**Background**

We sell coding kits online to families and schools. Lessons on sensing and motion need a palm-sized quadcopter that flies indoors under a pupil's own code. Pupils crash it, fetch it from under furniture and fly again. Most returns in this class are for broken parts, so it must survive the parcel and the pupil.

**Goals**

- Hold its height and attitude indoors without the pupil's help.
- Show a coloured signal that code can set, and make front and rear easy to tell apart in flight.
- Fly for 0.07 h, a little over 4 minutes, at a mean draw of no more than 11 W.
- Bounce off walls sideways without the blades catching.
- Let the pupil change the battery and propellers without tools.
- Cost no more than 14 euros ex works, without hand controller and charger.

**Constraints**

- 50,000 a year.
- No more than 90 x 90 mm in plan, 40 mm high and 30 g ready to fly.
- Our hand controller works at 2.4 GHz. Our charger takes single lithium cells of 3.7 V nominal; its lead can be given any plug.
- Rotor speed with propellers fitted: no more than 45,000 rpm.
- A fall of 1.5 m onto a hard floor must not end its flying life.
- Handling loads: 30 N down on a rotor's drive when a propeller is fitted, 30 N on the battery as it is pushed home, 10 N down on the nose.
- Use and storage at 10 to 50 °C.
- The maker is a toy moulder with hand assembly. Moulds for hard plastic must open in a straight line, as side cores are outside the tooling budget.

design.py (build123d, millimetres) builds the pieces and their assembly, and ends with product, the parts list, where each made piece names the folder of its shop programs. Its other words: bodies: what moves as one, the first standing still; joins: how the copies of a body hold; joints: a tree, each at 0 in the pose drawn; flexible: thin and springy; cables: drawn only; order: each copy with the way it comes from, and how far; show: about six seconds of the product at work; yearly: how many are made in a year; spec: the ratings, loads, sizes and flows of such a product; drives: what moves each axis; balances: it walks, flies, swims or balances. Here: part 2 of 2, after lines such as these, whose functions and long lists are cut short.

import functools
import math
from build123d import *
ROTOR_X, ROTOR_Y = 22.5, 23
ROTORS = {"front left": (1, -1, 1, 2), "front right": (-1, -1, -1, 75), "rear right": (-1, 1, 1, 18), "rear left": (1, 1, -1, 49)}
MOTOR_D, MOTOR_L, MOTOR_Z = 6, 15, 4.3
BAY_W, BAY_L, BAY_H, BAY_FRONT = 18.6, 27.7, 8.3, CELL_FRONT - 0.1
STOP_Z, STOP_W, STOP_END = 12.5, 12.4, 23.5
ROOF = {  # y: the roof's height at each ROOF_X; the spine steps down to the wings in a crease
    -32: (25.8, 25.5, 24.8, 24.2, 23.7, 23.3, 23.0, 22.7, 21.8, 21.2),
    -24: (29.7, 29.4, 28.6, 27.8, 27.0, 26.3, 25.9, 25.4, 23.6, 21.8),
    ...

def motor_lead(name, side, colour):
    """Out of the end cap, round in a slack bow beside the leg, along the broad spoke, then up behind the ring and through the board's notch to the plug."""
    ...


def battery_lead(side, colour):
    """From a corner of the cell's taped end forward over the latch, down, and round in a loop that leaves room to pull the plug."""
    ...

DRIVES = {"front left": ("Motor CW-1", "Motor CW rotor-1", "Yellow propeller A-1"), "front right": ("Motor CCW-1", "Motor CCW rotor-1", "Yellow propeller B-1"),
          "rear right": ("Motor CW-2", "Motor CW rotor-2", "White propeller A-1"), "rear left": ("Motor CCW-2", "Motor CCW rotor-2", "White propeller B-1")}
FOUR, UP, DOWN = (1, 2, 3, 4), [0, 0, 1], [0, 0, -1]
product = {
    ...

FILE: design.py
    # VBAT, 3.7 V (4.2 V full), 2.5 A in a hover, 5.7 A at full throttle and 6.5 A on a full cell, of the cell's 6.6 A: battery leads AWG 24, plug and socket J5 (9 A);
    # it feeds the motors, the regulator and the RGB lamp U6. There is no switch and no fuse: the keyed plug isolates, and the cell's protection board trips on a short.
    # +3V0, 3.0 V, 40 mA from the regulator U5: controller U1, motion sensor U2, barometer U3, radio U4 with its antenna.
    # Motors, 0.6 A in a hover, 1.4 A at full throttle and 1.6 A on a full cell, each on two leads AWG 30 and a 2.5 A plug:
    # front left Q1, R14 and J1; front right Q2, R15 and J2; rear right Q3, R16 and J3; rear left Q4, R17 and J4.
    # A blocked motor draws 4 A. The controller reads each motor's current at its shunt, and stops all four when one stays over 2.5 A for 0.1 s.
    # Stop: a radio command or a lost link drops the four gates, and pull-downs hold them low.
    "cables": [*(motor_lead(name, side, colour) for name, (_, _, hand, _) in ROTORS.items() for side, colour in zip((1, -1), ("red", "blue") if hand > 0 else ("white", "black"))),
               battery_lead(-1, "red"), battery_lead(1, "black")],
    # The motor plugs come on the motors' leads, pass down through the collars ahead of them, and stand up inside the frame before the board goes on;
    # the battery plug comes on the battery. Here each is put in at the step where it is plugged
    "order": [{"put": ["Frame-1"]},
              *({"put": [can, rotor], "from": UP, "travel": 22} for can, rotor, _ in DRIVES.values()),
              {"group": "board", "steps": [
                  {"put": ["Main board-1"]},
                  {"put": ["Barometer-1", *(f"Motor socket-{k}" for k in FOUR)], "from": UP, "travel": 5},
                  {"put": ["Battery socket-1"], "from": DOWN, "travel": 5},
                  {"put": ["Antenna-1"], "from": UP, "travel": 5},
                  {"put": ["Barometer foam-1"], "from": UP, "travel": 5},
                  {"put": [f"Damper-{k}" for k in FOUR], "from": UP, "travel": 5}]},
              {"put": ["@board"], "from": UP, "travel": 15},
              {"put": ["Board screw-1", "Board screw-2"], "from": UP, "travel": 10},
              {"put": [f"Motor plug-{k}" for k in FOUR], "from": UP, "travel": 12},
              {"group": "canopy", "steps": [{"put": ["Canopy-1"]}, {"put": ["Lamp window-1"], "from": DOWN, "travel": 16}]},
              {"put": ["@canopy"], "from": UP, "travel": 20},
              {"put": ["Canopy screw-1", "Canopy screw-2"], "from": UP, "travel": 12},
              {"put": [propeller for _, _, propeller in DRIVES.values()], "from": UP, "travel": 16},
              {"put": ["Battery-1"], "from": [0, -1, 0], "travel": 60},
              {"put": ["Battery plug-1"], "from": DOWN, "travel": 20}],
    "show": [{"move": {f"{name} propeller": -ROTORS[name][2] * 360 * n for name, n in zip(ROTORS, turns)}, "seconds": seconds, "steady": True}
             for turns, seconds in (((1, 1, 1, 1), 1.2), ((4, 4, 4, 4), 1.4), ((6, 6, 7, 7), 1.2), ((9, 8, 10, 9), 1.2), ((11, 10, 12, 11), 1))],
    "spec": {"size": [80, 80, 34], "grams": 22, "volts": 3.7, "watts": 11, "run_hours": 0.07, "celsius": [10, 50], "rpm": 45000, "drop_mm": 1500,
             # A thumb presses a propeller on, pushes the battery home, and leans on the nose
             "loads": [{"on": "Motor CW-1", "newtons": 30, "way": DOWN, "at": [ROTOR_X, -ROTOR_Y, MOTOR_Z + MOTOR_L]},
                       {"on": "Frame-1", "newtons": 30, "way": [0, 1, 0], "at": [0, BAY_FRONT + BAY_L, STOP_Z + 1.5]},
                       {"on": "Canopy-1", "newtons": 10, "way": DOWN, "at": [0, -24, ROOF[-24][0]]}]},
}
